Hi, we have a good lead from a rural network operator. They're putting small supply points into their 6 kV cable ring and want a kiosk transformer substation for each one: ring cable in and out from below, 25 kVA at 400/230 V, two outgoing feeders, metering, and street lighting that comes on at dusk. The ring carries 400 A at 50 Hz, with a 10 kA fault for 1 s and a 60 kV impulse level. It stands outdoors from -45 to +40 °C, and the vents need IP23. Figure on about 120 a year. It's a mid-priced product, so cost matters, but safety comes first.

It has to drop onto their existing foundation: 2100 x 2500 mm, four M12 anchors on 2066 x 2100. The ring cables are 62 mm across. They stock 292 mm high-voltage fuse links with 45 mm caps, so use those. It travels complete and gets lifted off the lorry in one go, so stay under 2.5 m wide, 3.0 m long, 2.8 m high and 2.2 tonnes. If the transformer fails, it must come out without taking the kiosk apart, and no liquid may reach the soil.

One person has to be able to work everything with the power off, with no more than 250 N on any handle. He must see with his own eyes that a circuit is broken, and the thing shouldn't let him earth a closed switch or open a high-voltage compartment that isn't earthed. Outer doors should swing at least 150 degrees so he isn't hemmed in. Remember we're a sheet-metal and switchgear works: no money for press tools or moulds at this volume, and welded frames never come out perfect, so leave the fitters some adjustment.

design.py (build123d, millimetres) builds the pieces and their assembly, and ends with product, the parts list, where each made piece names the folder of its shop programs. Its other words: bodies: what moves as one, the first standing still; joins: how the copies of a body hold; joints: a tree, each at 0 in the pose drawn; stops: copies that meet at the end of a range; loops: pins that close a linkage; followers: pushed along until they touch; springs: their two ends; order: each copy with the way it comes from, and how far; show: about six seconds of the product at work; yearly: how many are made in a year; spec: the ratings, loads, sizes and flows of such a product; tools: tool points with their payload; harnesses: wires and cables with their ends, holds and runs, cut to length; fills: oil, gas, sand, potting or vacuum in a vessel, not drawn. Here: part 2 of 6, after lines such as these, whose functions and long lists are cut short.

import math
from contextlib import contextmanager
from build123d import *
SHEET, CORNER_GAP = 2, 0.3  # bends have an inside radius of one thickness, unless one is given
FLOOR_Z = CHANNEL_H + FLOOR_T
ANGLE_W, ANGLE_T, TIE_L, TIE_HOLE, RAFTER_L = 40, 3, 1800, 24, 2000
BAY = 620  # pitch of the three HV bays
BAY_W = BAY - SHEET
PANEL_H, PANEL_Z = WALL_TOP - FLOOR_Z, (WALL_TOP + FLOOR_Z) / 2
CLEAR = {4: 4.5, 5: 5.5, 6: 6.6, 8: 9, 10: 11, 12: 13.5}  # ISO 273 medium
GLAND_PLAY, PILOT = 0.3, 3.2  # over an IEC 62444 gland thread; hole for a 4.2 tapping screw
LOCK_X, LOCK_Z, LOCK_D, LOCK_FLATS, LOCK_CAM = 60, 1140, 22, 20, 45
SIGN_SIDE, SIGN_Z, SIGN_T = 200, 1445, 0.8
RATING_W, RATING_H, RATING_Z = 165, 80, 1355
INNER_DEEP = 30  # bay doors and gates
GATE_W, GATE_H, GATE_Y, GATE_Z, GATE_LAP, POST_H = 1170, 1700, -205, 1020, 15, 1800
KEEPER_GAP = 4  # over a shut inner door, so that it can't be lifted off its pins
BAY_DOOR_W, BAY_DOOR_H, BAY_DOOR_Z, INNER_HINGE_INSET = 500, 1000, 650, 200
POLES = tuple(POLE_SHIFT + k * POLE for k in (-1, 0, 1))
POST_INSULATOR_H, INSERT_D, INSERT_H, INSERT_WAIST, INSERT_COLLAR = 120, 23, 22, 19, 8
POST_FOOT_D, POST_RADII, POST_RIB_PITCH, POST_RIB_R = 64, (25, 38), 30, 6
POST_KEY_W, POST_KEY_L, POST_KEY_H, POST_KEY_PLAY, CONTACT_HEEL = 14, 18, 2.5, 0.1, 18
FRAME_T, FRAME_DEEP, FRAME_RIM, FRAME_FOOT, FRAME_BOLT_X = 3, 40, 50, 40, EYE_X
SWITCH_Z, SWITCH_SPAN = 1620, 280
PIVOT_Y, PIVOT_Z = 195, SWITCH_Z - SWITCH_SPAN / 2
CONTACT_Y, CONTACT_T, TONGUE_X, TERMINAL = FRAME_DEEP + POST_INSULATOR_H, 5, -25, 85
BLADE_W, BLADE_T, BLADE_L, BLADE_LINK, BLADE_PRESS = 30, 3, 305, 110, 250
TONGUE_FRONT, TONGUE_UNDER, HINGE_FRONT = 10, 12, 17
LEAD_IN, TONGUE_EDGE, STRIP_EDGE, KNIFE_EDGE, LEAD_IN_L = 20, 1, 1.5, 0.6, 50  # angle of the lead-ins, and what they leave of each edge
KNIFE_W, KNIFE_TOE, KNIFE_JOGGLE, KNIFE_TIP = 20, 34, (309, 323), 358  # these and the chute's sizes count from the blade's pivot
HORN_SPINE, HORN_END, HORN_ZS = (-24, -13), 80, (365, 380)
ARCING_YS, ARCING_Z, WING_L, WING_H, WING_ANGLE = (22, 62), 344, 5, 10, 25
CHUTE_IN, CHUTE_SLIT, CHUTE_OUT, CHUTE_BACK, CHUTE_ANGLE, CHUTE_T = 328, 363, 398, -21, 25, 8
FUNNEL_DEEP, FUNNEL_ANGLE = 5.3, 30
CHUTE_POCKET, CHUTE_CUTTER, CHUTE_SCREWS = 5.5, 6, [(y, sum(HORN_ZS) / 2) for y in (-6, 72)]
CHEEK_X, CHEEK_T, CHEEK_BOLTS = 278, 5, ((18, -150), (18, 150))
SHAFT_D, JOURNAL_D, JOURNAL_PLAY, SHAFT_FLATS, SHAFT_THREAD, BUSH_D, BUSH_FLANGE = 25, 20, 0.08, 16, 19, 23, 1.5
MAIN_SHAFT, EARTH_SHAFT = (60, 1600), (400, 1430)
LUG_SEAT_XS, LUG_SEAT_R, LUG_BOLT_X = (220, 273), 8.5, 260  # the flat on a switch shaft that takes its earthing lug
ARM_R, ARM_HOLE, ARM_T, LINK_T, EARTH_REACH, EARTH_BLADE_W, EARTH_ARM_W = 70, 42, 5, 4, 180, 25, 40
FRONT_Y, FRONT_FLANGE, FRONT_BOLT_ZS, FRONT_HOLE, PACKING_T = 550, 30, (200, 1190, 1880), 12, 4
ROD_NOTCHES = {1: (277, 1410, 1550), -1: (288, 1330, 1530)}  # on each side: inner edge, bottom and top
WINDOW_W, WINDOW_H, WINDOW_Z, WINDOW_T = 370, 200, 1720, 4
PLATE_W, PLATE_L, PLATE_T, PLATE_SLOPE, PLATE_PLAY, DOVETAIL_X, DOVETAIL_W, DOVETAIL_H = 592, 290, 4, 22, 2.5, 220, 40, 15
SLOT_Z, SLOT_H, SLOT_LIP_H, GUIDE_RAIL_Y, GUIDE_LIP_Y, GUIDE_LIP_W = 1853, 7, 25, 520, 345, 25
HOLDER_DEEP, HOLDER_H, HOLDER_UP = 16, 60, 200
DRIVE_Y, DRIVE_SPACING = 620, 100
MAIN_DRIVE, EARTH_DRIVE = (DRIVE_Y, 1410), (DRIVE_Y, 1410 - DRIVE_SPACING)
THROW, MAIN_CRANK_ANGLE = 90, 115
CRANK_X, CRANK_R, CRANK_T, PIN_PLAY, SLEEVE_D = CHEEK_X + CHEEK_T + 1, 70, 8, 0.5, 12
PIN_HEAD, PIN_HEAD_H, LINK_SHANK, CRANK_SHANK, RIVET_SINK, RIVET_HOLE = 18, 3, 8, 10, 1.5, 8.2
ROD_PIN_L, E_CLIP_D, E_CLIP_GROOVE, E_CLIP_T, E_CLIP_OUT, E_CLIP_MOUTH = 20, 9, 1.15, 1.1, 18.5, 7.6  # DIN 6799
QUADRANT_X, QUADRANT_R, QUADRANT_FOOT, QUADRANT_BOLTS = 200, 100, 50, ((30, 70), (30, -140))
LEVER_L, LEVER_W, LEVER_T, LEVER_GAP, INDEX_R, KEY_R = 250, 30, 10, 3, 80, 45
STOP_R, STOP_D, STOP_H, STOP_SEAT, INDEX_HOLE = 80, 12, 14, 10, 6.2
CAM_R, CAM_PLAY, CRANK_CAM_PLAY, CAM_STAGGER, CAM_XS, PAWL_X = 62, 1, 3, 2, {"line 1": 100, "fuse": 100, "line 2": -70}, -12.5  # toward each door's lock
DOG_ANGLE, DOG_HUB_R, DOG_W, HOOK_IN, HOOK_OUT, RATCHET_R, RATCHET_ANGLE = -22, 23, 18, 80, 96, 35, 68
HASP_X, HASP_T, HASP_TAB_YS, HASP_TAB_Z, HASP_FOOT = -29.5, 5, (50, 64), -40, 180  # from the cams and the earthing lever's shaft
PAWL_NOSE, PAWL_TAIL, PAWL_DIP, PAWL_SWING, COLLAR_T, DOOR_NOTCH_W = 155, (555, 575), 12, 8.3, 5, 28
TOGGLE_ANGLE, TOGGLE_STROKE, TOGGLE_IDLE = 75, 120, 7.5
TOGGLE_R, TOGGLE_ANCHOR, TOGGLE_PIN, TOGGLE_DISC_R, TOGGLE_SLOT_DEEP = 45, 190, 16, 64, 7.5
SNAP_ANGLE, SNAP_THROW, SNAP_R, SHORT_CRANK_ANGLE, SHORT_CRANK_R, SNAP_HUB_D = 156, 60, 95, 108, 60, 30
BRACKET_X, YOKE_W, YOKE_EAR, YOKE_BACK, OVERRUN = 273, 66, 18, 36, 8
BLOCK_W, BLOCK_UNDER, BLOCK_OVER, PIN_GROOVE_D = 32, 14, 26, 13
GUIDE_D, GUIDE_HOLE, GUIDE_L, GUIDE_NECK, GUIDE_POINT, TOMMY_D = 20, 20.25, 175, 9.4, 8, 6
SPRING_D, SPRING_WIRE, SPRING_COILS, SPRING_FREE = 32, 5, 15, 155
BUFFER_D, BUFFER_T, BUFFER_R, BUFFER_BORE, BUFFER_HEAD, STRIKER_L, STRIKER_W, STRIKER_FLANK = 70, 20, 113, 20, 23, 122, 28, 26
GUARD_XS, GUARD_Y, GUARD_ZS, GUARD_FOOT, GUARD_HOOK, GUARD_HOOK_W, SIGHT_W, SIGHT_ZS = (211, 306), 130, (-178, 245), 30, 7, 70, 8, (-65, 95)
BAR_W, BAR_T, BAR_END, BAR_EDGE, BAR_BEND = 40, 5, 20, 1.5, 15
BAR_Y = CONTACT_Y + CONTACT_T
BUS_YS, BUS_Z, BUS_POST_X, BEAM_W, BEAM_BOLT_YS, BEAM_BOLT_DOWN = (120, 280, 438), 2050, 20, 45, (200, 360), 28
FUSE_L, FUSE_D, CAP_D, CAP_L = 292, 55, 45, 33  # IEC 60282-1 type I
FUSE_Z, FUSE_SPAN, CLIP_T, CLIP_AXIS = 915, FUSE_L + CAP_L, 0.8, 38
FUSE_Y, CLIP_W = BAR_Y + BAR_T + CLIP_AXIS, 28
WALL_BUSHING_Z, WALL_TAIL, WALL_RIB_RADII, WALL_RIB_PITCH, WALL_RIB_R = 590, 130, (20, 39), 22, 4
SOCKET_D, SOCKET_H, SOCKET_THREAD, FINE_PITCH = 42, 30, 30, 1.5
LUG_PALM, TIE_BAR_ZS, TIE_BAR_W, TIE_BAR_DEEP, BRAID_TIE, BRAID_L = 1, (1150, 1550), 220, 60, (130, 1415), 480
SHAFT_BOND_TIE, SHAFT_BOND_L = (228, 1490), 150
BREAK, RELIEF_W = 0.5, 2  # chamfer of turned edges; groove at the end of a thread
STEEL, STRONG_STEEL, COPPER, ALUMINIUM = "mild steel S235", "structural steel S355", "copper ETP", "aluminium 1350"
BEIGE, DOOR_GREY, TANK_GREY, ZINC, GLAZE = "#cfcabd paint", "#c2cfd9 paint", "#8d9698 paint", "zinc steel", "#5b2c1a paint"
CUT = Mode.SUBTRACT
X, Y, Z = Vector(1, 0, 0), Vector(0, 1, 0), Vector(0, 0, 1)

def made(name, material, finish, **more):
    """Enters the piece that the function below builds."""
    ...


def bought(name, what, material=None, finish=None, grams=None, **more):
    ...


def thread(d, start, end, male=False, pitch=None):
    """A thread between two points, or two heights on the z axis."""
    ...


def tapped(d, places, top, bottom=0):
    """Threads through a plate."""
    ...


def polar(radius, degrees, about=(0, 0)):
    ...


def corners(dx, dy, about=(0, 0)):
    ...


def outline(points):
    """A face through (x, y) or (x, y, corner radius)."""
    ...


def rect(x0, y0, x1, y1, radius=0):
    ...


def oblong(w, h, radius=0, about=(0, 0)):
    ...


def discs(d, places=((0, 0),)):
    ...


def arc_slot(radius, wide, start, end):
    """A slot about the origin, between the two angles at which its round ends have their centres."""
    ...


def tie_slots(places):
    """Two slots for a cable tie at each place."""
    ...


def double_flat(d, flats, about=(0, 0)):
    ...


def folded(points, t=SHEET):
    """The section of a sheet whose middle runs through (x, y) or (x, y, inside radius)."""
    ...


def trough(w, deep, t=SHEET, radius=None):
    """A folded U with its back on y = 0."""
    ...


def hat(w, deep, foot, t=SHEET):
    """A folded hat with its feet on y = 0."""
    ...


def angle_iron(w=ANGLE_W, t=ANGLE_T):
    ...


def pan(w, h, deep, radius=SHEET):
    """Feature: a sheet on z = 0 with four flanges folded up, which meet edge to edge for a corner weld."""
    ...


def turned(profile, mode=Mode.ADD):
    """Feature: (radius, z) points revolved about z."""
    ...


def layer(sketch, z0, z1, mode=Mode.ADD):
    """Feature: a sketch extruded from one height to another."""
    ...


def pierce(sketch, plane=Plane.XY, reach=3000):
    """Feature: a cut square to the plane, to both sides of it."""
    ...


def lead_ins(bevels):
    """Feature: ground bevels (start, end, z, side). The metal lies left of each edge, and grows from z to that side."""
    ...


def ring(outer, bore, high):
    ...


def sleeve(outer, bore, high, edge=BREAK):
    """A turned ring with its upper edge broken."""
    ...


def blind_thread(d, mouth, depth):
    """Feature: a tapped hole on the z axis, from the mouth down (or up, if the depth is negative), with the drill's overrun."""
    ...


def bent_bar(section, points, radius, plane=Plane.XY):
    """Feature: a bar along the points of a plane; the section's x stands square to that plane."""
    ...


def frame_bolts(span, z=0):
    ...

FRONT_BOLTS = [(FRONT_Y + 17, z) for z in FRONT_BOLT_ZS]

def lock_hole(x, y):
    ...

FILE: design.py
@made("Warning plate", "aluminium 5052-H32", "#e8c21e paint")
def make_warning_plate():
    with BuildPart() as part:
        extrude(outline([(-SIGN_SIDE / 2, 0, 3), (SIGN_SIDE / 2, 0, 3), (0, SIGN_SIDE * math.sin(math.pi / 3), 3)]), SIGN_T)
    return part.part


@made("Rating plate", "aluminium 5052-H32", "aluminium")
def make_rating_plate():
    with BuildPart() as part:
        extrude(oblong(RATING_W, RATING_H, 2), SIGN_T)
    return part.part


@made("Transformer gate", STEEL, "#d9b21c paint")
def make_transformer_gate():
    with BuildPart() as part:
        pan(GATE_W, GATE_H, INNER_DEEP)
        pierce(lock_hole(GATE_W / 2 - LOCK_CAM, 0))
        with GridLocations(36, 400, 28, 4):
            Box(24, 360, 3 * SHEET, mode=CUT)
    return part.part


@made("Bay door", STEEL, DOOR_GREY)
def make_bay_door():
    with BuildPart() as part:
        pan(BAY_DOOR_W, BAY_DOOR_H, INNER_DEEP)
        pierce(lock_hole(BAY_DOOR_W / 2 - LOCK_CAM, 0))
        for s, bay in ((1, "line 1"), (-1, "line 2")):  # a notch for the pawl's tail, whichever way up the door hangs; it lies a little toward the hinge
            layer(oblong(DOOR_NOTCH_W, 4 * SHEET, about=(s * (CAM_XS[bay] + PAWL_X + CRANK_T / 2) - 3, s * BAY_DOOR_H / 2)), FRONT_Y + INNER_DEEP - PAWL_TAIL[1], INNER_DEEP, CUT)
    return part.part


# ======================================================================== HV switchgear
EYE_D = SLEEVE_D + 0.3
SHAFT_END = CRANK_X + CRANK_T - 0.2
STUB_X = QUADRANT_X + CHEEK_T + 1
STUB_END = STUB_X + CRANK_T - 0.2
SWITCH_SHOULDER, DRIVE_SHOULDER = (x - BUSH_FLANGE - 0.3 for x in (CHEEK_X, QUADRANT_X))
ARM_PIN, BLADE_PIN = polar(ARM_R, 90, MAIN_SHAFT), (PIVOT_Y, PIVOT_Z + BLADE_LINK)
# Each rod: radius, angle and shaft of the crank on the switch, and of that on the drive.
RODS = {"main": ((CRANK_R, MAIN_CRANK_ANGLE, MAIN_SHAFT), (CRANK_R, MAIN_CRANK_ANGLE, MAIN_DRIVE)),
        "snap": ((SHORT_CRANK_R, SHORT_CRANK_ANGLE, MAIN_SHAFT), (SNAP_R, SNAP_ANGLE, MAIN_DRIVE)),
        "earth": ((CRANK_R, -THROW / 2, EARTH_SHAFT), (CRANK_R, THROW / 2, EARTH_DRIVE))}
ROD_PINS = {kind: [polar(*end) for end in ends] for kind, ends in RODS.items()}
STOP_PINS = [polar((LEVER_W + STOP_D) / 2, s * (THROW / 2 + 90), polar(STOP_R, s * THROW / 2)) for s in (1, -1)]
YOKE_ANGLE, YOKE_X, LEVER_X = TOGGLE_ANGLE + TOGGLE_STROKE / 2, STUB_X + YOKE_W / 2, QUADRANT_X - LEVER_GAP - LEVER_T
BUFFER_ANGLE = SNAP_ANGLE - SNAP_THROW - math.degrees(math.asin((BUFFER_D / 2 + STRIKER_FLANK) / BUFFER_R))
STRIKER_ANGLE = BUFFER_ANGLE - math.degrees(math.asin((BUFFER_D + STRIKER_W) / 2 / BUFFER_R))
GUARD_BOLT = (GUARD_XS[0] + GUARD_HOOK_W / 2, GUARD_ZS[0] - SHEET - GUARD_FOOT / 2)
TOGGLE_PINS, BUFFER_AT = (polar(TOGGLE_R, YOKE_ANGLE), polar(TOGGLE_ANCHOR, TOGGLE_ANGLE)), polar(BUFFER_R, BUFFER_ANGLE)
SPRING_L = round(math.dist(*TOGGLE_PINS) - BLOCK_OVER - BLOCK_W / 2, 1)
WINDOW_SCREWS = corners(WINDOW_W - 20, WINDOW_H - 20)


def bearing(a, b):
    return math.degrees(math.atan2(b[1] - a[1], b[0] - a[0]))


@made("Post insulator", "porcelain", GLAZE)
def make_post_insulator():
    h, pocket = POST_INSULATOR_H, INSERT_D / 2 + 0.5
    ribs = [(POST_RADII[k % 2], h - 2 - k * POST_RIB_PITCH / 2, POST_RIB_R * (k > 0)) for k in range(7)]
    with BuildPart() as part:  # three wavy ribs, as indoor posts have
        turned([(0, INSERT_H), (pocket, INSERT_H), (pocket, 0), (POST_FOOT_D / 2 - 2, 0), (POST_FOOT_D / 2, 2), *ribs[::-1],
                (POST_RADII[0] - 2, h), (pocket, h), (pocket, h - INSERT_H), (0, h - INSERT_H)])
    return part.part


def insert_body(edge):
    """Feature: a brass insert, whose waist keys it in the cement."""
    r, waist, top = INSERT_D / 2, INSERT_WAIST / 2, INSERT_H - INSERT_COLLAR
    rim = [(r, INSERT_H - edge), (r - edge, INSERT_H)] if edge else [(r, INSERT_H)]
    turned([(5, 0), (r, 0), (r, INSERT_COLLAR), (waist, INSERT_COLLAR), (waist, top), (r, top), *rim, (5, INSERT_H)])


@made("Insulator insert", "brass C360", "brass", threads=[thread(10, INSERT_H, 0)])
def make_insulator_insert():
    with BuildPart() as part:
        insert_body(BREAK)
    return part.part


@made("Keyed insert", "brass C360", "brass", threads=[thread(10, INSERT_H + POST_KEY_H, 0)])
def make_keyed_insert():
    with BuildPart() as part:  # its key stands in the frame or in a contact, which then can't shift or turn; a post's two are cemented in line, in a jig
        insert_body(0)
        layer(oblong(POST_KEY_W, POST_KEY_L, 1) - discs(10), INSERT_H, INSERT_H + POST_KEY_H)
    return part.part


def key_seat(about=(0, 0)):
    return oblong(POST_KEY_W + POST_KEY_PLAY, POST_KEY_L + POST_KEY_PLAY, 0.5, about)


def insulator_frame(span, deep):
    """Feature: a hat on the plane y = 0 that carries two rows of posts."""
    extrude(Plane.ZY * hat(span + 2 * FRAME_RIM, deep, FRAME_FOOT, FRAME_T), CHEEK_X - 2 * FRAME_T, both=True)


def post_spots(span):
    return [(x, s * span / 2) for x in POLES for s in (-1, 1)]


@made("Switch frame", STEEL, ZINC)
def make_switch_frame():
    with BuildPart() as part:
        insulator_frame(SWITCH_SPAN, FRAME_DEEP)
        extrude(Pos(0, FRAME_DEEP) * trough(2 * CHEEK_X, FRAME_T - FRAME_DEEP, FRAME_T), SWITCH_SPAN / 2 + FRAME_RIM - 2 * FRAME_T, both=True)
        pierce(discs(CLEAR[10], frame_bolts(SWITCH_SPAN)) + [key_seat(spot) for spot in post_spots(SWITCH_SPAN)], Plane.XZ)
        pierce(tie_slots([(SHAFT_BOND_TIE[0], SHAFT_BOND_TIE[1] - SWITCH_Z)]), Plane.XZ)
        pierce(discs(CLEAR[8], CHEEK_BOLTS), Plane.YZ)
    return part.part


@made("Fuse frame", STEEL, ZINC)
def make_fuse_frame():
    with BuildPart() as part:
        insulator_frame(FUSE_SPAN, FRAME_DEEP + CONTACT_T - CLIP_T)
        pierce(discs(CLEAR[10], frame_bolts(FUSE_SPAN) + post_spots(FUSE_SPAN)), Plane.XZ)
    return part.part


def on_slope(y, over):
    """The point of a cheek that lies so far over the middle of the insulating plates."""
    slope = math.radians(PLATE_SLOPE)
    return y, SLOT_Z - SWITCH_Z - (FRONT_Y - SHEET / 2 - y) * math.tan(slope) + over / math.cos(slope)


@made("Switch cheek", STEEL, ZINC, threads=tapped(8, CHEEK_BOLTS, CHEEK_T))
def make_switch_cheek():
    (y, z), edge, rail, lip = (EARTH_SHAFT[0], EARTH_SHAFT[1] - SWITCH_Z), 35, -PLATE_T / 2, PLATE_T / 2 + PLATE_PLAY
    guide = [(GUIDE_RAIL_Y, -edge, 20), (GUIDE_RAIL_Y, rail, 10), (FRAME_DEEP, rail, 0), (FRAME_DEEP, lip, 0), (GUIDE_LIP_Y, lip, 10), (GUIDE_LIP_Y, GUIDE_LIP_W, 8), (MAIN_SHAFT[0], GUIDE_LIP_W, 10)]
    with BuildPart() as part:  # its sloping edge and the lip over it guide the insulating plates
        extrude(outline([(4, z - edge, 5), (y + edge, z - edge, 30), (y + edge, z + edge, 30), *[(*on_slope(u, over), r) for u, over, r in guide],
                         (FRAME_DEEP, 175, 5), (4, 175, 5)]), CHEEK_T)
        pierce(outline([(MAIN_SHAFT[0] + edge, z + 2 * edge, 20), (y, z + edge, 20), *[(*on_slope(u, -edge), 20) for u in (GUIDE_RAIL_Y - edge, MAIN_SHAFT[0] + edge)]]))
        pierce(discs(BUSH_D, [(MAIN_SHAFT[0], MAIN_SHAFT[1] - SWITCH_Z), (y, z)]))  # reamed H7
        pierce(discs(8, CHEEK_BOLTS))
        pierce(Sketch([oblong(10, 6, 1, (BRAID_TIE[0], BRAID_TIE[1] - SWITCH_Z + s * 9)) for s in (-1, 1)]))  # for the tie of the earthing braid
    return part.part


def shaft(shoulder, low, high):
    """Journals beyond both shoulders; from low and high outward, two flats for a crank, and a tapped hole for its bolt."""
    r, journal, ends = SHAFT_D / 2, (JOURNAL_D - JOURNAL_PLAY) / 2, (-low - CRANK_T + 0.2, high + CRANK_T - 0.2)
    with BuildPart() as part:
        turned([(0, ends[0]), (journal - BREAK, ends[0]), (journal, ends[0] + BREAK), (journal, -shoulder), (r, -shoulder), (r, shoulder),
                (journal, shoulder), (journal, ends[1] - BREAK), (journal - BREAK, ends[1]), (0, ends[1])])
        for end in ends:
            blind_thread(10, end, math.copysign(SHAFT_THREAD, end))
        for z0, z1 in ((ends[0], -low), (high, ends[1])):
            for s in (-1, 1):
                layer(rect(-r, s * SHAFT_FLATS / 2, r, s * r), z0, z1, CUT)
    return part.part


END_THREADS = [thread(10, s * SHAFT_END, s * (SHAFT_END - SHAFT_THREAD)) for s in (-1, 1)]


@made("Switch shaft", STRONG_STEEL, ZINC, threads=[*END_THREADS, thread(10, (0, LUG_SEAT_R, LUG_BOLT_X), (0, -SHAFT_D / 2, LUG_BOLT_X))])
def make_switch_shaft():
    with BuildPart() as part:  # the lug's flat lies inside the cheek and faces the front, where a socket reaches its bolt
        add(shaft(SWITCH_SHOULDER, CRANK_X, CRANK_X))
        layer(rect(-SHAFT_D / 2, LUG_SEAT_R, SHAFT_D / 2, SHAFT_D), *LUG_SEAT_XS, CUT)
        pierce(discs(10, [(0, LUG_BOLT_X)]), Plane.XZ)
    return part.part


@made("Long drive shaft", STRONG_STEEL, ZINC, threads=END_THREADS)
def make_long_drive_shaft():
    return shaft(DRIVE_SHOULDER, CRANK_X, CRANK_X)


@made("Drive shaft", STRONG_STEEL, ZINC, threads=[thread(10, SHAFT_END, SHAFT_END - SHAFT_THREAD), thread(10, -STUB_END, SHAFT_THREAD - STUB_END)])
def make_drive_shaft():
    return shaft(DRIVE_SHOULDER, STUB_X, CRANK_X)


def hub_and_arm(hub, reach, wide, thick):
    """Feature: a plate with a round hub, and an arm along x."""
    extrude(discs(hub), thick)
    extrude(outline([(0, -wide / 2), (reach + wide / 2, -wide / 2, wide / 2), (reach + wide / 2, wide / 2, wide / 2), (0, wide / 2)]), thick)


def rivet_seat(d, reach, sunk_face):
    """Feature: the hole for a riveted pin in an arm along x, countersunk in the face at that height."""
    r, inward = d / 2, math.copysign(RIVET_SINK, CRANK_T / 2 - sunk_face)
    pierce(discs(d, [(reach, 0)]))
    revolve(Plane.XZ * outline([(reach, sunk_face), (reach + r + RIVET_SINK, sunk_face), (reach + r, sunk_face + inward), (reach, sunk_face + inward)]), Axis((reach, 0, 0), Z), mode=CUT)


@made("Main arm", STEEL, ZINC)
def make_main_arm():
    with BuildPart() as part:
        hub_and_arm(37, ARM_R, 3 * LINK_SHANK, CRANK_T)
        pierce(discs(SHAFT_D + 0.2))
        rivet_seat(LINK_SHANK, ARM_R, CRANK_T)
    return part.part


@made("Earthing arm", STEEL, ZINC)
def make_earthing_arm():
    with BuildPart() as part:  # 160 mm2 beside a rivet, for 10 kA in 1 s
        hub_and_arm(46, ARM_R, EARTH_ARM_W, ARM_T)
        pierce(discs(SHAFT_D + 0.2) + discs(RIVET_HOLE, [(ARM_HOLE, 0), (ARM_R, 0)]))
    return part.part


def crank(reach, riveted=True):
    with BuildPart() as part:
        hub_and_arm(40, reach, 3 * CRANK_SHANK, CRANK_T)
        pierce(double_flat(JOURNAL_D + 0.1, SHAFT_FLATS + 0.1))
        if riveted:
            rivet_seat(CRANK_SHANK, reach, 0)
        else:
            pierce(discs(EYE_D, [(reach, 0)]))
    return part.part


@made("Switch crank", STEEL, ZINC)
def make_switch_crank():
    return crank(CRANK_R)


@made("Short crank", STEEL, ZINC)
def make_short_crank():
    return crank(SHORT_CRANK_R)


@made("Drive crank", STEEL, ZINC)
def make_drive_crank():
    return crank(CRANK_R, riveted=False)


def two_eyes(ends, thick):
    centres = round(math.dist(*ends), 1)
    with BuildPart() as part:
        extrude(rect(-13, -13, centres + 13, 13, 13), thick / 2, both=True)
        layer(discs(EYE_D, [(0, 0), (centres, 0)]), -thick, thick, CUT)
    return part.part


@made("Main rod", STEEL, ZINC)
def make_main_rod():
    return two_eyes(ROD_PINS["main"], CRANK_T)


@made("Snap rod", STEEL, ZINC)
def make_snap_rod():
    return two_eyes(ROD_PINS["snap"], CRANK_T)


@made("Earth rod", STEEL, ZINC)
def make_earth_rod():
    return two_eyes(ROD_PINS["earth"], CRANK_T)


@made("Insulating link", "G10 laminate", "#b9b36a plastic")
def make_insulating_link():
    return two_eyes((ARM_PIN, BLADE_PIN), LINK_T)


def shoulder_pin(shank, shoulder, riveted):
    """Its end is riveted flush into the countersink of its arm; before that it stands out by as much metal."""
    r, neck, head, sink = SLEEVE_D / 2, shank / 2, PIN_HEAD / 2, RIVET_SINK
    plain = -CRANK_T - (neck + sink / 3) * (sink / neck) ** 2
    end = [(0, -CRANK_T), (neck + sink, -CRANK_T), (neck, sink - CRANK_T)] if riveted else [(0, plain), (neck, plain)]
    with BuildPart() as part:
        turned([*end, (neck, 0), (r, 0), (r, shoulder), (head, shoulder), (head, shoulder + PIN_HEAD_H), (0, shoulder + PIN_HEAD_H)])
    return part.part


@made("Crank pin", STRONG_STEEL, ZINC, set=True)
def make_crank_pin(riveted=True):
    return shoulder_pin(CRANK_SHANK, CRANK_T + PIN_PLAY, riveted)


@made("Link pin", STRONG_STEEL, ZINC, set=True)
def make_link_pin(riveted=True):
    return shoulder_pin(LINK_SHANK, CONTACT_T, riveted)


ROD_PIN_GRIP = 2 * CRANK_T + PIN_PLAY


@made("Rod pin", "steel C45", ZINC)
def make_rod_pin():
    r, head, root, z0, z1 = SLEEVE_D / 2, PIN_HEAD / 2, E_CLIP_D / 2, ROD_PIN_GRIP, ROD_PIN_GRIP + E_CLIP_GROOVE
    with BuildPart() as part:  # through a drive's crank and its rod; a clip keeps it
        turned([(0, -PIN_HEAD_H), (head, -PIN_HEAD_H), (head, 0), (r, 0), (r, z0), (root, z0), (root, z1), (r, z1),
                (r, ROD_PIN_L - BREAK), (r - BREAK, ROD_PIN_L), (0, ROD_PIN_L)])
    return part.part


@bought("Rod pin clip", "DIN6799 9")
def make_rod_pin_clip():
    with BuildPart() as part:
        extrude(discs(E_CLIP_OUT) - discs(E_CLIP_D) - rect(0, -E_CLIP_MOUTH / 2, E_CLIP_OUT, E_CLIP_MOUTH / 2), E_CLIP_T)
    return part.part


@made("Link sleeve", "brass C360", "brass")
def make_link_sleeve():
    return ring(SLEEVE_D, RIVET_HOLE, CONTACT_T)


PIVOT_OUT = PIVOT_Y - CONTACT_Y
TONGUE_Y, FINGER_Y, FINGER_Z = PIVOT_OUT + TONGUE_FRONT, EARTH_SHAFT[0] - EARTH_REACH + 30 - CONTACT_Y, EARTH_SHAFT[1] - PIVOT_Z
TONGUE_BEVELS = [((TONGUE_Y, -22), (TONGUE_Y, 22), TONGUE_X + s * TONGUE_EDGE / 2, s) for s in (-1, 1)]
FINGER_BEVELS = [((FINGER_Y - 40, FINGER_Z - 12), (FINGER_Y + 2, FINGER_Z - 12), TONGUE_X + s * TONGUE_EDGE / 2, s) for s in (-1, 1)]
KNIFE_BEVELS = [((KNIFE_TIP + 2, KNIFE_W / 2), (CHUTE_IN - 2, KNIFE_W / 2), s * KNIFE_EDGE / 2, s) for s in (-1, 1)]


def contact(tongue, bevels, side, d=0, holes=(), bolts=1):
    """A foot on the post (x = 0) with its terminal along y or against it, and a tongue folded up beside it."""
    back = TONGUE_X + 1.5 * CONTACT_T
    with BuildPart() as part:
        extrude(Plane.XZ * folded([(CONTACT_T / 2, BAR_W / 2), (CONTACT_T / 2, TONGUE_X), (150, TONGUE_X)], CONTACT_T), 150, both=True)
        extrude(outline(tongue), BAR_W, both=True, mode=Mode.INTERSECT)
        layer(rect(0, -side * CONTACT_HEEL, CONTACT_T, side * (TERMINAL + BAR_END)), back, BAR_W / 2)
        pierce(key_seat(), Plane.ZY)
        pierce(discs(CLEAR[12], [(side * (TERMINAL - k * BAR_W), 0) for k in range(bolts)]), Plane.YZ)  # DIN 43673, for a bar or a cable lug M12
        if holes:
            pierce(discs(d, holes))
        lead_ins(bevels)
    return part.part


@made("Fixed contact", COPPER, "silver")
def make_fixed_contact(bevels=TONGUE_BEVELS):
    (back, front), end = (PIVOT_OUT + y for y in HORN_SPINE), PIVOT_OUT + HORN_END
    (under, over), lap = (z - SWITCH_SPAN for z in HORN_ZS), TERMINAL - BAR_END
    horn = [(front, 20, 2), (front, under, 2), (end, under, 3), (end, over, 3), (back, over, 3), (back, lap), (0, lap)]  # carries the arcing contact and the chute
    return contact([(0, -TONGUE_UNDER), (TONGUE_Y, -TONGUE_UNDER, 5), (TONGUE_Y, 20, 5), *horn], bevels, 1, CLEAR[4], [(PIVOT_OUT + y, z - SWITCH_SPAN) for y, z in CHUTE_SCREWS])


@made("Disconnector contact", COPPER, "silver")
def make_disconnector_contact(bevels=TONGUE_BEVELS):
    return contact([(0, -TONGUE_UNDER), (TONGUE_Y, -TONGUE_UNDER, 5), (TONGUE_Y, 20, 5), (0, 20)], bevels, 1)


@made("Hinge contact", COPPER, "silver")
def make_hinge_contact(bevels=FINGER_BEVELS):
    front, under, over = PIVOT_OUT + HINGE_FRONT, FINGER_Z - 12, FINGER_Z + 12  # the long finger takes the earthing blade
    return contact([(0, 20), (front, 20, 10), (front, over, 3), (FINGER_Y, over, 5), (FINGER_Y, under, 5), (0, under)], bevels, -1, RIVET_HOLE, [(PIVOT_OUT, 0)], bolts=2)


def strip_bevels(tip, wide):
    """On both edges of the inner face, so that one strip serves left and right."""
    x0, x1 = tip - LEAD_IN_L, tip + 2
    return [((x0, -wide / 2), (x1, -wide / 2), STRIP_EDGE, 1), ((x1, wide / 2), (x0, wide / 2), STRIP_EDGE, 1)]


@made("Blade strip", COPPER, "silver")
def make_blade_strip():
    with BuildPart() as part:  # nothing lies between a pair beyond the link, so the disc spring presses each face on the tongue with 135 N
        extrude(rect(-BLADE_W / 2, -BLADE_W / 2, BLADE_L, BLADE_W / 2, 6), BLADE_T)
        pierce(discs(RIVET_HOLE, [(0, 0), (BLADE_LINK, 0), (BLADE_PRESS, 0)]))
        lead_ins(strip_bevels(BLADE_L, BLADE_W))
    return part.part


EARTH_PRESS = EARTH_REACH - 42


@made("Earthing strip", COPPER, "silver")
def make_earthing_strip():
    with BuildPart() as part:
        extrude(rect(ARM_HOLE - 14, -EARTH_BLADE_W / 2, EARTH_REACH, EARTH_BLADE_W / 2, 6), BLADE_T)
        pierce(discs(RIVET_HOLE, [(ARM_HOLE, 0), (ARM_R, 0), (EARTH_PRESS, 0)]))
        lead_ins(strip_bevels(EARTH_REACH, EARTH_BLADE_W))
    return part.part


@made("Arcing knife", "copper CuCr1Zr", "silver")
def make_arcing_knife(bevels=KNIFE_BEVELS):
    root, w, aside = BLADE_LINK - KNIFE_W / 2, KNIFE_W / 2, CONTACT_T / 2 + 1.5 * BLADE_T
    with BuildPart() as part:  # lies on the outside of a strip, its tip cranked into the middle; it makes first and breaks last
        extrude(Plane.XZ * folded([(root, aside), (KNIFE_JOGGLE[0], aside), (KNIFE_JOGGLE[1], 0), (KNIFE_TIP, 0)], BLADE_T), KNIFE_TOE, both=True)
        extrude(outline([(root, w, 6), (root, -w, 6), (CHUTE_IN + 2, -w, 3), (CHUTE_IN + 2, -KNIFE_TOE, 6), (KNIFE_TIP, -KNIFE_TOE, 3), (KNIFE_TIP, w, 3)]),
                BAR_W, both=True, mode=Mode.INTERSECT)
        pierce(discs(RIVET_HOLE, [(BLADE_LINK, 0), (BLADE_PRESS, 0)]))
        lead_ins(bevels)
    return part.part


@made("Arcing contact", "phosphor bronze", "silver", flexible=True)
def make_arcing_contact():
    t, half = CLIP_T, (ARCING_YS[1] - ARCING_YS[0]) / 2
    root, waist = (CONTACT_T / 2 + 3 * t, t / 2), ((BLADE_T + t) / 2 - 0.3, ARCING_Z - HORN_ZS[1])  # each finger is drawn 0.3 into the knife, and bent further still
    with BuildPart() as part:  # rides on the horn
        extrude(Plane.XZ * folded([(-waist[0], waist[1]), (-root[0], root[1], 2 * t), (*root, 2 * t), waist], t), half, both=True)
        for s in (-1, 1):  # wings open toward the coming knife, wider than the chute's slit
            finger = Plane((s * waist[0], 0, waist[1]), Y, (s * (root[0] - waist[0]), 0, root[1] - waist[1]))
            extrude(finger * folded([(0, 0), (half + 1, 0, 2 * t), polar(WING_L, -s * WING_ANGLE, (half + 1, 0))], t), WING_H, dir=finger.z_dir)
    return part.part


HORN_BED = CHUTE_BACK - CHUTE_CUTTER, ARCING_Z, HORN_END + 1, HORN_ZS[1] + 1
ARCING_BED = ARCING_YS[0] - 3, ARCING_Z - 3, ARCING_YS[1] + 3, HORN_ZS[1] + 3
WING_BED = ARCING_YS[1] - CHUTE_CUTTER, ARCING_Z - 3, ARCING_YS[1] + WING_L + 3, ARCING_Z + WING_H + 3


def chute_half(side, hole):
    """The halves meet rim to rim at z = 0 and leave a slit, 1 wider than the knife on each side, whose walls give off the gas that blows the arc out."""
    with BuildPart() as part:
        extrude(discs(2 * CHUTE_OUT) - discs(2 * CHUTE_IN), CHUTE_T, dir=Z * side)
        extrude(outline([(CHUTE_BACK, 0), (0, 0), polar(2 * CHUTE_OUT, 90 - CHUTE_ANGLE), (CHUTE_BACK, 2 * CHUTE_OUT)]), CHUTE_T, both=True, mode=Mode.INTERSECT)
        pierce(discs(2 * CHUTE_SLIT) + rect(*HORN_BED, CHUTE_CUTTER / 2), reach=CONTACT_T / 2)
        pierce(rect(*ARCING_BED, CHUTE_CUTTER / 2) + rect(*WING_BED, CHUTE_CUTTER / 2), reach=CHUTE_POCKET)
        funnel = outline([(0, -FUNNEL_DEEP), (FUNNEL_DEEP / math.tan(math.radians(FUNNEL_ANGLE)), 0), (0, FUNNEL_DEEP), (-1, 0)])
        pierce(funnel, Plane.YZ.rotated((0, 0, 90 - CHUTE_ANGLE)))  # the mouth gathers a knife that comes 5 off the middle
        pierce(discs(hole, CHUTE_SCREWS))
    return part.part


@made("Arc chute left", "acrylic", "clear")
def make_arc_chute_left():
    return chute_half(-1, CLEAR[4])


@made("Arc chute right", "acrylic", "clear", threads=tapped(4, CHUTE_SCREWS, CHUTE_T, CONTACT_T / 2))
def make_arc_chute_right():
    return chute_half(1, 4)


QUADRANT_BACK, DOOR_TOP = FRONT_Y - DRIVE_Y, BAY_DOOR_Z + BAY_DOOR_H / 2 - MAIN_DRIVE[1]
GUARDED_BOLTS = (*QUADRANT_BOLTS, (GUARD_BOLT[0] - QUADRANT_X, GUARD_BOLT[1]))
*QUADRANT_THREADS, GUARD_THREAD = [thread(8, (x, QUADRANT_BACK, z), (x, QUADRANT_BACK + CHEEK_T, z)) for x, z in GUARDED_BOLTS]
TOWER_Y, TOWER_Z = round(BUFFER_AT[0] + BUFFER_D / 2, -1), round(TOGGLE_PINS[1][1] + 25, -1)
TOGGLE_EYE = TOGGLE_PIN + 0.25


def toggle_way():
    """What the toggle pin and the trunnion need of the two plates that carry them."""
    return arc_slot(TOGGLE_R, TOGGLE_PIN + 3, YOKE_ANGLE - TOGGLE_STROKE - OVERRUN, YOKE_ANGLE + OVERRUN) + discs(TOGGLE_EYE, [TOGGLE_PINS[1]])


def quadrant(bottom, holes, edge=((QUADRANT_R, QUADRANT_R, 70), (QUADRANT_R, -80, 40)), foot=QUADRANT_FOOT, bolts=QUADRANT_BOLTS):
    """About its own lever's shaft; the earthing one stands on its head."""
    back, top, m = QUADRANT_BACK, edge[0][1], CHEEK_T / 2
    with BuildPart() as part:
        layer(folded([(foot, back + m), (m, back + m), (m, edge[0][0])], CHEEK_T), bottom, top)
        extrude(Plane.YZ * outline([(back, top), *edge, (back + 40, bottom, 10), (back, bottom)]), foot, mode=Mode.INTERSECT)
        pierce(discs(8, bolts), Plane.XZ)
        pierce(discs(BUSH_D, [(0, 0), (0, -DRIVE_SPACING)]) + discs(STOP_SEAT, STOP_PINS), Plane.YZ)  # reamed H7
        pierce(discs(INDEX_HOLE, [polar(INDEX_R, s * THROW / 2) for s in (-1, 1)]) + holes, Plane.YZ)
    return part.part


@made("Earthing quadrant", STEEL, ZINC, threads=QUADRANT_THREADS)
def make_earthing_quadrant():
    return quadrant(-170, discs(INDEX_HOLE, [polar(KEY_R, -THROW / 2)]))


@made("Disconnector quadrant", STEEL, ZINC, threads=QUADRANT_THREADS)
def make_disconnector_quadrant():
    return quadrant(DOOR_TOP + KEEPER_GAP, discs(INDEX_HOLE, [polar(KEY_R, THROW / 2)]))  # its heel keeps the shut door down


@made("Spring quadrant", STEEL, ZINC, threads=[*QUADRANT_THREADS, GUARD_THREAD])
def make_spring_quadrant():
    low = GUARD_ZS[0] + GUARD_HOOK + 1  # it fills the guard's open side
    edge = (GUARD_Y, GUARD_ZS[1], 5), (GUARD_Y, low, 5), (QUADRANT_BACK + 40, low, 5)
    return quadrant(DOOR_TOP + KEEPER_GAP, toggle_way(), edge, BRACKET_X + CHEEK_T - QUADRANT_X, GUARDED_BOLTS)


@made("Drive guard", STEEL, DOOR_GREY)
def make_drive_guard():
    (left, right), m = GUARD_XS, SHEET / 2
    hook, seat, front, low, top = QUADRANT_BACK - SHEET - CORNER_GAP - m, QUADRANT_BACK + CHEEK_T + m, GUARD_Y + m, GUARD_ZS[0] - m, GUARD_ZS[1] + m
    with BuildPart() as part:  # round the spring drive, from its quadrant to the bay's wall; hooked into the front above, screwed below
        extrude(Plane.YZ.offset(left) * folded([(hook, GUARD_ZS[1] - GUARD_HOOK), (hook, top), (front, top), (front, low), (seat, low), (seat, low - m - GUARD_FOOT)]), right - left, dir=X)
        pierce(rect(left + GUARD_HOOK_W, hook - SHEET, right, QUADRANT_BACK + 2 * SHEET))
        pierce(discs(CLEAR[8], [GUARD_BOLT]), Plane.XZ)
        pierce(rect(CRANK_X, SIGHT_ZS[0], CRANK_X + SIGHT_W, SIGHT_ZS[1], SIGHT_W / 2), Plane.XZ)  # shows the crank's striker: up when the blades are closed, down when they are open
    return part.part


@made("Spring bracket", STRONG_STEEL, ZINC)
def make_spring_bracket():
    back, low = QUADRANT_BACK + CHEEK_T, -75
    with BuildPart() as part:  # stands on the quadrant's foot, and is welded there on a mandrel
        extrude(outline([(back, low), (TOWER_Y, low, 30), (TOWER_Y, TOWER_Z, 20), (back, TOWER_Z)]), CHEEK_T)
        pierce(toggle_way() + discs(SNAP_HUB_D + 0.3) + discs(BUFFER_BORE + 0.2, [BUFFER_AT]))
    return part.part


@made("Stop pin", "steel C45", ZINC)
def make_stop_pin():
    r, seat = STOP_D / 2, (STOP_SEAT + 0.05) / 2
    with BuildPart() as part:  # pressed in up to its shoulder
        turned([(0, 0), (seat - 0.3, 0), (seat, 0.8), (seat, CHEEK_T), (r, CHEEK_T), (r, CHEEK_T + STOP_H), (0, CHEEK_T + STOP_H)])
    return part.part


LEVER_THREAD = [*[thread(12, (r, 0, 0), (r, 0, LEVER_T), pitch=FINE_PITCH) for r in (KEY_R, INDEX_R)], *tapped(10, [(LEVER_L, 0)], LEVER_T)]


@made("Earthing lever", STEEL, "#c0281e paint", threads=LEVER_THREAD)
@made("Main lever", STEEL, "black paint", threads=LEVER_THREAD)
def make_hand_lever():
    with BuildPart() as part:
        hub_and_arm(46, LEVER_L, LEVER_W, LEVER_T)
        pierce(discs(SHAFT_D + 0.2) + discs(12, [(KEY_R, 0), (INDEX_R, 0)]) + discs(10, [(LEVER_L, 0)]))  # every lever can take a key lock
    return part.part

@made("Spring lever", STEEL, "black paint", threads=LEVER_THREAD[1:])
def make_spring_lever():
    pin = YOKE_ANGLE - THROW / 2
    with BuildPart() as part:  # an end of its groove takes the toggle pin over dead centre, and the pin then runs on free; the side toward the hand is closed
        hub_and_arm(2 * TOGGLE_DISC_R, LEVER_L, LEVER_W, LEVER_T)
        layer(arc_slot(TOGGLE_R, TOGGLE_EYE, pin + THROW - TOGGLE_STROKE - TOGGLE_IDLE, pin + TOGGLE_IDLE), LEVER_T - TOGGLE_SLOT_DEEP, LEVER_T, CUT)
        pierce(discs(SHAFT_D + 0.2) + discs(12, [(INDEX_R, 0)]) + discs(10, [(LEVER_L, 0)]))
    return part.part


def cam(bore, degrees):
    with BuildPart() as part:  # the other cam can turn only while this hollow faces it
        extrude(discs(2 * CAM_R), CRANK_T)
        pierce(bore + discs(2 * (CAM_R + CAM_PLAY), [polar(DRIVE_SPACING, degrees)]))
    return part.part


@made("Blocking cam", STEEL, ZINC)
def make_blocking_cam():
    return cam(discs(SHAFT_D + 0.2), 0)


@made("Earthing cam", STEEL, ZINC)
def make_earthing_cam():
    return cam(double_flat(JOURNAL_D + 0.1, SHAFT_FLATS + 0.1), THROW / 2)  # the snap crank's rim bars it until the blades themselves are open


@made("Door dog", STEEL, "#c0281e paint")
def make_door_dog():
    tooth = [polar(3 * RATCHET_R, degrees) for degrees in (RATCHET_ANGLE - DOG_ANGLE, 180, 270, 360)]
    with BuildPart() as part:  # its hook lies round the door's hasp for all but the last 3 degrees of the earthing stroke; the tooth on its hub takes the pawl
        extrude(discs(2 * HOOK_OUT) & rect(0, -HOOK_OUT, HOOK_OUT + 1, DOG_W / 2), CRANK_T)
        pierce(discs(2 * HOOK_IN) & rect(-1, -HOOK_OUT, HOOK_OUT, -DOG_W / 2))
        extrude(discs(2 * DOG_HUB_R), CRANK_T)
        extrude(discs(2 * RATCHET_R) & outline([(0, 0), *tooth]), CRANK_T)
        pierce(discs(SHAFT_D + 0.2))
    return part.part


@made("Door hasp", STEEL, DOOR_GREY)
def make_door_hasp():
    (back, front), face, top, m = HASP_TAB_YS, QUADRANT_BACK + INNER_DEEP, DOOR_TOP + DRIVE_SPACING - 2 * SHEET, HASP_T / 2
    neck, low = HASP_TAB_Z - 3 * HASP_T, top - HASP_FOOT
    with BuildPart() as part:  # stands on edge on the door's face; its tab reaches into the dog's hook
        extrude(Plane.XZ * folded([(HASP_X + m, low), (HASP_X + m, HASP_TAB_Z - m), (PAWL_X + CRANK_T + 1, HASP_TAB_Z - m)], HASP_T), front, both=True)
        extrude(Plane.YZ * outline([(back, HASP_TAB_Z), (back, neck, 5), (face, top), (face, low), (face + 15, low, 10), (front, top + 40, 20), (front, HASP_TAB_Z)]),
                -HASP_X, both=True, mode=Mode.INTERSECT)
    return part.part


@made("Door pawl", STEEL, ZINC)
def make_door_pawl():
    (back, face), toe = (y - DRIVE_Y for y in PAWL_TAIL), DOOR_TOP - PAWL_DIP
    nose, waist = polar(RATCHET_R + 1, PAWL_NOSE, (0, -DRIVE_SPACING)), back + 14
    with BuildPart() as part:  # the shut door holds it back; with the door open it falls into the dog's hub, and the earth can't be taken off
        extrude(discs(46), CRANK_T)
        extrude(outline([(-18, 12), (back, -70, 10), (back, toe, 3), (face, toe, 3), (face, toe + 30), (waist, toe + 70), (waist, -76, 1), nose, (-30, -62, 10), (12, -15)]), CRANK_T)
        pierce(discs(SHAFT_D + 0.3))
    return part.part


@made("Pawl collar", STEEL, ZINC)
def make_pawl_collar():
    return ring(46, SHAFT_D + 0.2, COLLAR_T)


@made("Toggle yoke", STEEL, ZINC)
def make_toggle_yoke():
    e = YOKE_EAR
    with BuildPart() as part:  # turns free on the lever's shaft, in grease
        extrude(Plane.YZ * Pos(YOKE_BACK, 0) * Rot(0, 0, 90) * trough(YOKE_W, YOKE_BACK + e, CHEEK_T), TOGGLE_R + e, both=True)
        extrude(outline([(-e, YOKE_BACK), (-e, -e, e), (TOGGLE_R + e, -e, e), (TOGGLE_R + e, e, e), (e, e, 3), (e, YOKE_BACK)]), YOKE_W, both=True, mode=Mode.INTERSECT)
        pierce(discs(JOURNAL_D) + discs(TOGGLE_PIN, [(TOGGLE_R, 0)]))  # reamed H7 after folding
    return part.part


TOGGLE_PIN_ENDS = LEVER_X + LEVER_T - TOGGLE_SLOT_DEEP + 1.5 - YOKE_X, CRANK_X + CRANK_T - PIN_PLAY - YOKE_X
BLOCK_L, TRUNNION_L = YOKE_W - 2 * CHEEK_T - 1, YOKE_W + 1
GUIDE_THREAD = BLOCK_OVER - TOGGLE_PIN / 2 - 3


@made("Toggle pin", "steel C45", ZINC)
def make_toggle_pin():
    r, (z0, z1), root, w = (TOGGLE_PIN - JOURNAL_PLAY) / 2, TOGGLE_PIN_ENDS, PIN_GROOVE_D / 2, (GUIDE_POINT + PIN_PLAY) / 2
    with BuildPart() as part:  # the guide's point stands in its groove
        turned([(0, z0), (r - BREAK, z0), (r, z0 + BREAK), (r, -w), (root, -w), (root, w), (r, w), (r, z1 - BREAK), (r - BREAK, z1), (0, z1)])
    return part.part


@made("Spring block", STEEL, ZINC, threads=[thread(12, BLOCK_OVER, TOGGLE_PIN / 2)])
def make_spring_block():
    with BuildPart() as part:
        layer(oblong(BLOCK_L, BLOCK_W), -BLOCK_UNDER, BLOCK_OVER)
        pierce(discs(TOGGLE_PIN), Plane.YZ)  # reamed H7
        layer(discs(12), 0, BLOCK_OVER, CUT)
    return part.part


@made("Spring guide", "steel C45", ZINC, threads=[thread(12, 0, -GUIDE_THREAD, True)])
def make_spring_guide():
    r, tip, neck, relief = GUIDE_D / 2, GUIDE_POINT / 2, GUIDE_NECK / 2, 1.5 * RELIEF_W
    end = PIN_GROOVE_D / 2 + 0.2 - BLOCK_OVER
    with BuildPart() as part:
        turned([(0, end), (tip, end), (tip, -GUIDE_THREAD), (neck, -GUIDE_THREAD), (6, 6 - neck - GUIDE_THREAD), (6, -relief), (neck, -relief), (neck, 0),
                (r, 0), (r, GUIDE_L), (0, GUIDE_L)])
        pierce(discs(TOMMY_D, [(0, GUIDE_L - 8)]), Plane.XZ)  # for a tommy bar
    return part.part


@made("Spring trunnion", STEEL, ZINC)
def make_spring_trunnion():
    with BuildPart() as part:
        extrude(oblong(BLOCK_W, BLOCK_W), TRUNNION_L / 2, both=True)
        extrude(discs(TOGGLE_PIN), TRUNNION_L / 2 + CHEEK_T + 1, both=True)
        pierce(discs(GUIDE_HOLE), Plane.YZ)
    return part.part


@made("Toggle spring", "spring steel", "blackened steel")
def make_toggle_spring():
    return ring(SPRING_D, SPRING_D - 2 * SPRING_WIRE, SPRING_L)  # 21.6 N/mm: 540 N as fitted, 1120 N at dead centre, 22 J a stroke


@made("Snap crank", STRONG_STEEL, ZINC)
def make_snap_crank():
    """In line with its rod when the switch is closed. If the spring fails to throw it, the lever pulls it 22.5 degrees, and the blades out of their contacts."""
    pin, w = YOKE_ANGLE - SNAP_ANGLE, STRIKER_W / 2
    with BuildPart() as part:
        extrude(discs(2 * CAM_R), CRANK_T)
        extrude(rect(0, -STRIKER_FLANK, STRIKER_L, w, 5), CRANK_T)  # this arm strikes the buffer on opening,
        extrude(Rot(0, 0, STRIKER_ANGLE - SNAP_ANGLE) * rect(0, -w, STRIKER_L, w, 5), CRANK_T)  # and this one on closing
        pierce(discs(2 * (CAM_R + CRANK_CAM_PLAY), [polar(DRIVE_SPACING, SNAP_THROW - SNAP_ANGLE - 90)]))  # frees the earthing cam when the blades are open
        pierce(arc_slot(TOGGLE_R, TOGGLE_EYE, pin + SNAP_THROW - TOGGLE_STROKE, pin))
        pierce(discs(SNAP_HUB_D + 0.2) + discs(EYE_D, [(SNAP_R, 0)]))
    return part.part


@made("Snap hub", STEEL, ZINC)
def make_snap_hub():
    return sleeve(SNAP_HUB_D, JOURNAL_D, CRANK_X + CRANK_T - BRACKET_X)  # runs in the bracket, and the lever's shaft in it


@made("Buffer stud", STRONG_STEEL, ZINC)
def make_buffer_stud():
    r, head, top = BUFFER_BORE / 2, BUFFER_HEAD / 2, CHEEK_T + BUFFER_T
    with BuildPart() as part:  # the buffer is pushed on over its head
        turned([(0, 0), (r, 0), (r, top), (head, top), (head, top + 1), (r - BREAK, top + 4), (0, top + 4)])
    return part.part


@bought("Drive buffer", "buffer ring 70 x 20 x 20, polyurethane rubber 95 Shore A", "rubber PU", "black rubber", 85)
def make_drive_buffer():
    return ring(BUFFER_D, BUFFER_BORE, BUFFER_T)  # struck in the middle of its width, it takes 17 J in 9 of its 25, which is 5.5 degrees of the crank


@made("Bay front", STEEL, DOOR_GREY)
def make_bay_front():
    drives = [(s * (QUADRANT_X + x), shaft_z + s * z) for s, shaft_z in ((1, MAIN_DRIVE[1]), (-1, EARTH_DRIVE[1])) for x, z in QUADRANT_BOLTS]
    face, hook = Plane.XZ.shift_origin((0, 0, -FLOOR_Z)), MAIN_DRIVE[1] + GUARD_ZS[1]
    with BuildPart() as part:  # narrower than its bay by the packing
        extrude(Pos(PACKING_T / 2, -SHEET) * trough(BAY_W - PACKING_T, FRONT_FLANGE + SHEET), PANEL_H)
        pierce(oblong(BAY_DOOR_W - 2 * GATE_LAP, BAY_DOOR_H - 2 * GATE_LAP, 5, (0, BAY_DOOR_Z)) + oblong(WINDOW_W - 40, WINDOW_H - 40, 10, (0, WINDOW_Z)), face)
        for s, (edge, bottom, top) in ROD_NOTCHES.items():
            pierce(rect(s * edge, bottom, s * BAY, top, 2), face)
        pierce(oblong(PLATE_W + 2, SLOT_H, 1, (PACKING_T / 2, SLOT_Z)), face)
        pierce(rect(GUARD_XS[0] - 1, hook - 1, GUARD_XS[0] + GUARD_HOOK_W + 1, hook + GUARD_HOOK + SHEET + 1), face)
        pierce(discs(CLEAR[8], [*drives, (GUARD_BOLT[0], MAIN_DRIVE[1] + GUARD_BOLT[1])]) + discs(PILOT, [(x, WINDOW_Z + z) for x, z in WINDOW_SCREWS]), face)
        pierce(discs(FRONT_HOLE, [(y - FRONT_Y, z - FLOOR_Z) for y, z in FRONT_BOLTS]), Plane.YZ)
    return part.part


@made("Front packing", STEEL, DOOR_GREY)
def make_front_packing():
    with BuildPart() as part:  # slid in beside a front, and ground to suit
        extrude(rect(FRONT_Y + SHEET, FRONT_BOLT_ZS[0] - BAR_END, FRONT_Y + SHEET + FRONT_FLANGE, FRONT_BOLT_ZS[-1] + BAR_END), PACKING_T)
        pierce(discs(FRONT_HOLE, FRONT_BOLTS))
    return part.part


@made("Bay window", "PC", "clear")
def make_bay_window():
    with BuildPart() as part:
        extrude(oblong(WINDOW_W, WINDOW_H, 6), WINDOW_T)
        pierce(discs(CLEAR[5], WINDOW_SCREWS))
    return part.part


@made("Slot lip", "rubber EPDM", "black rubber")
def make_slot_lip():
    with BuildPart() as part:  # glued along its upper edge behind the front's slot; the plates push it aside, and gas from within presses it shut
        extrude(oblong(PLATE_W + 2, SLOT_LIP_H), SHEET)
    return part.part


@made("Insulating plate", "G10 laminate", "#b9b36a plastic")
def make_insulating_plate():
    def dovetail(side, play):
        neck, head, end = DOVETAIL_W / 2 + play, (DOVETAIL_W + DOVETAIL_H) / 2 + play, PLATE_L + side * (DOVETAIL_H + play)
        return [(side * DOVETAIL_X + x, y, 3.5) for x, y in ((neck, PLATE_L), (head, end), (-head, end), (-neck, PLATE_L))]

    w = PLATE_W / 2
    with BuildPart() as part:  # short enough to go in behind a corner panel; a pair shuts off the live upper contacts and busbars from work in the bay
        extrude(outline([(-w, 0, 5), (w, 0, 5), (w, PLATE_L, 5), *dovetail(1, 0), *dovetail(-1, PIN_PLAY), (-w, PLATE_L, 5)]), PLATE_T)
    return part.part


@made("Plate holder", STEEL, DOOR_GREY)
def make_plate_holder():
    with BuildPart() as part:  # inside an HV leaf; the plates stand behind it on the stiffener
        extrude(Plane.XZ * hat(PLATE_W + 5 * SHEET, HOLDER_DEEP, 15), HOLDER_H / 2, both=True)
    return part.part


def flat_bar(length, *holes):
    """From the hole at x = 0 to the one at length; holes: (diameter, x)."""
    with BuildPart() as part:
        extrude(Plane.YZ.offset(-BAR_END) * oblong(BAR_W, BAR_T, BAR_EDGE, (0, BAR_T / 2)), length + 2 * BAR_END)
        for d, x in holes:
            pierce(discs(d, [(x, 0)]))
    return part.part


def busbar(phase):
    return flat_bar(2 * BAY, *[(CLEAR[12], k * BAY) for k in range(3)], *[(CLEAR[10], k * BAY + BUS_POST_X - POLES[phase]) for k in (0.5, 1.5)])


def cranked_bar(path):
    """It rises from a hole at the origin along (y, z) points, and ends level with another hole."""
    (before, _), (end, top) = path[-2:]
    with BuildPart() as part:
        bent_bar(oblong(BAR_W, BAR_T, BAR_EDGE), path, BAR_BEND, Plane.YZ)
        pierce(discs(CLEAR[12]), Plane.XZ)
        pierce(discs(CLEAR[12], [(0, end - math.copysign(BAR_END, end - before))]), Plane.XY.offset(top), BAR_T)
    return part.part


def dropper_path(phase):
    y, top, m, side = BUS_YS[phase] - BAR_Y, BUS_Z - (PIVOT_Z + SWITCH_SPAN + TERMINAL) - BAR_T / 2, BAR_T / 2, 1 if phase else -1
    knee = y - side * (BAR_W / 2 + BAR_BEND)
    return [(m, -BAR_END), (m, 40), (knee, 90), (knee, top), (y + side * BAR_END, top)]


@made("HV busbar A", ALUMINIUM, "aluminium")
def make_hv_busbar_a():
    return busbar(0)


@made("HV busbar B", ALUMINIUM, "aluminium")
def make_hv_busbar_b():
    return busbar(1)


@made("HV busbar C", ALUMINIUM, "aluminium")
def make_hv_busbar_c():
    return busbar(2)


@made("Dropper A", ALUMINIUM, "aluminium")
def make_dropper_a():
    return cranked_bar(dropper_path(0))


@made("Dropper B", ALUMINIUM, "aluminium")
def make_dropper_b():
    return cranked_bar(dropper_path(1))


@made("Dropper C", ALUMINIUM, "aluminium")
def make_dropper_c():
    return cranked_bar(dropper_path(2))


@made("Upper fuse bar", ALUMINIUM, "aluminium")
def make_upper_fuse_bar():
    length = PIVOT_Z - TERMINAL - FUSE_Z - FUSE_SPAN / 2
    return flat_bar(length, (CLEAR[10], 0), (CLEAR[12], length))


@made("Lower fuse bar", ALUMINIUM, "aluminium")
def make_lower_fuse_bar():
    length = FUSE_Z - FUSE_SPAN / 2 - WALL_BUSHING_Z
    return flat_bar(length, (CLEAR[10], 0), (CLEAR[12], length))


@made("Busbar beam", STEEL, ZINC)
def make_busbar_beam():
    with BuildPart() as part:  # along x from the partition; the posts stand on its face z = 0
        extrude(Plane.YZ.offset(BUS_YS[0] - 40) * angle_iron(BEAM_W), BUS_YS[2] - BUS_YS[0] + 80)
        pierce(discs(CLEAR[10], [(y, BUS_POST_X + SHEET / 2 + ANGLE_T) for y in BUS_YS]))
        pierce(discs(CLEAR[8], [(y, BEAM_BOLT_DOWN) for y in BEAM_BOLT_YS]), Plane.XZ)
    return part.part


@made("Fuse clip", "phosphor bronze", "silver", flexible=True)
def make_fuse_clip():
    t, axis, half = CLIP_T, (0, CLIP_AXIS), CLIP_W / 2
    r = (CAP_D + t) / 2 - 0.3  # each jaw is drawn 0.3 into the cap
    knee, apex, lip = polar(3 * t, -135, polar(r, -45, axis)), polar(r / math.cos(math.radians(37.5)), -7.5, axis), polar(3 * t, 120, polar(r, 30, axis))
    jaw, end = [(knee[0], t / 2, 2 * t), (*knee, 2 * t), (*apex, r - t / 2), (*lip, 2 * t), (*polar(10, 60, lip), 0)], CAP_L / 2 + 0.75 + t / 2
    with BuildPart() as part:
        extrude(folded([(-x, y, bend) for x, y, bend in jaw[::-1]] + jaw, t), half, both=True)
        extrude(Plane.YZ * folded([(t / 2, 0), (t / 2, end, 2 * t), (CLIP_AXIS - 10, end)], t), 10, both=True)  # end stop
        pierce(discs(CLEAR[10]), Plane.XZ, 2 * t)
    return part.part
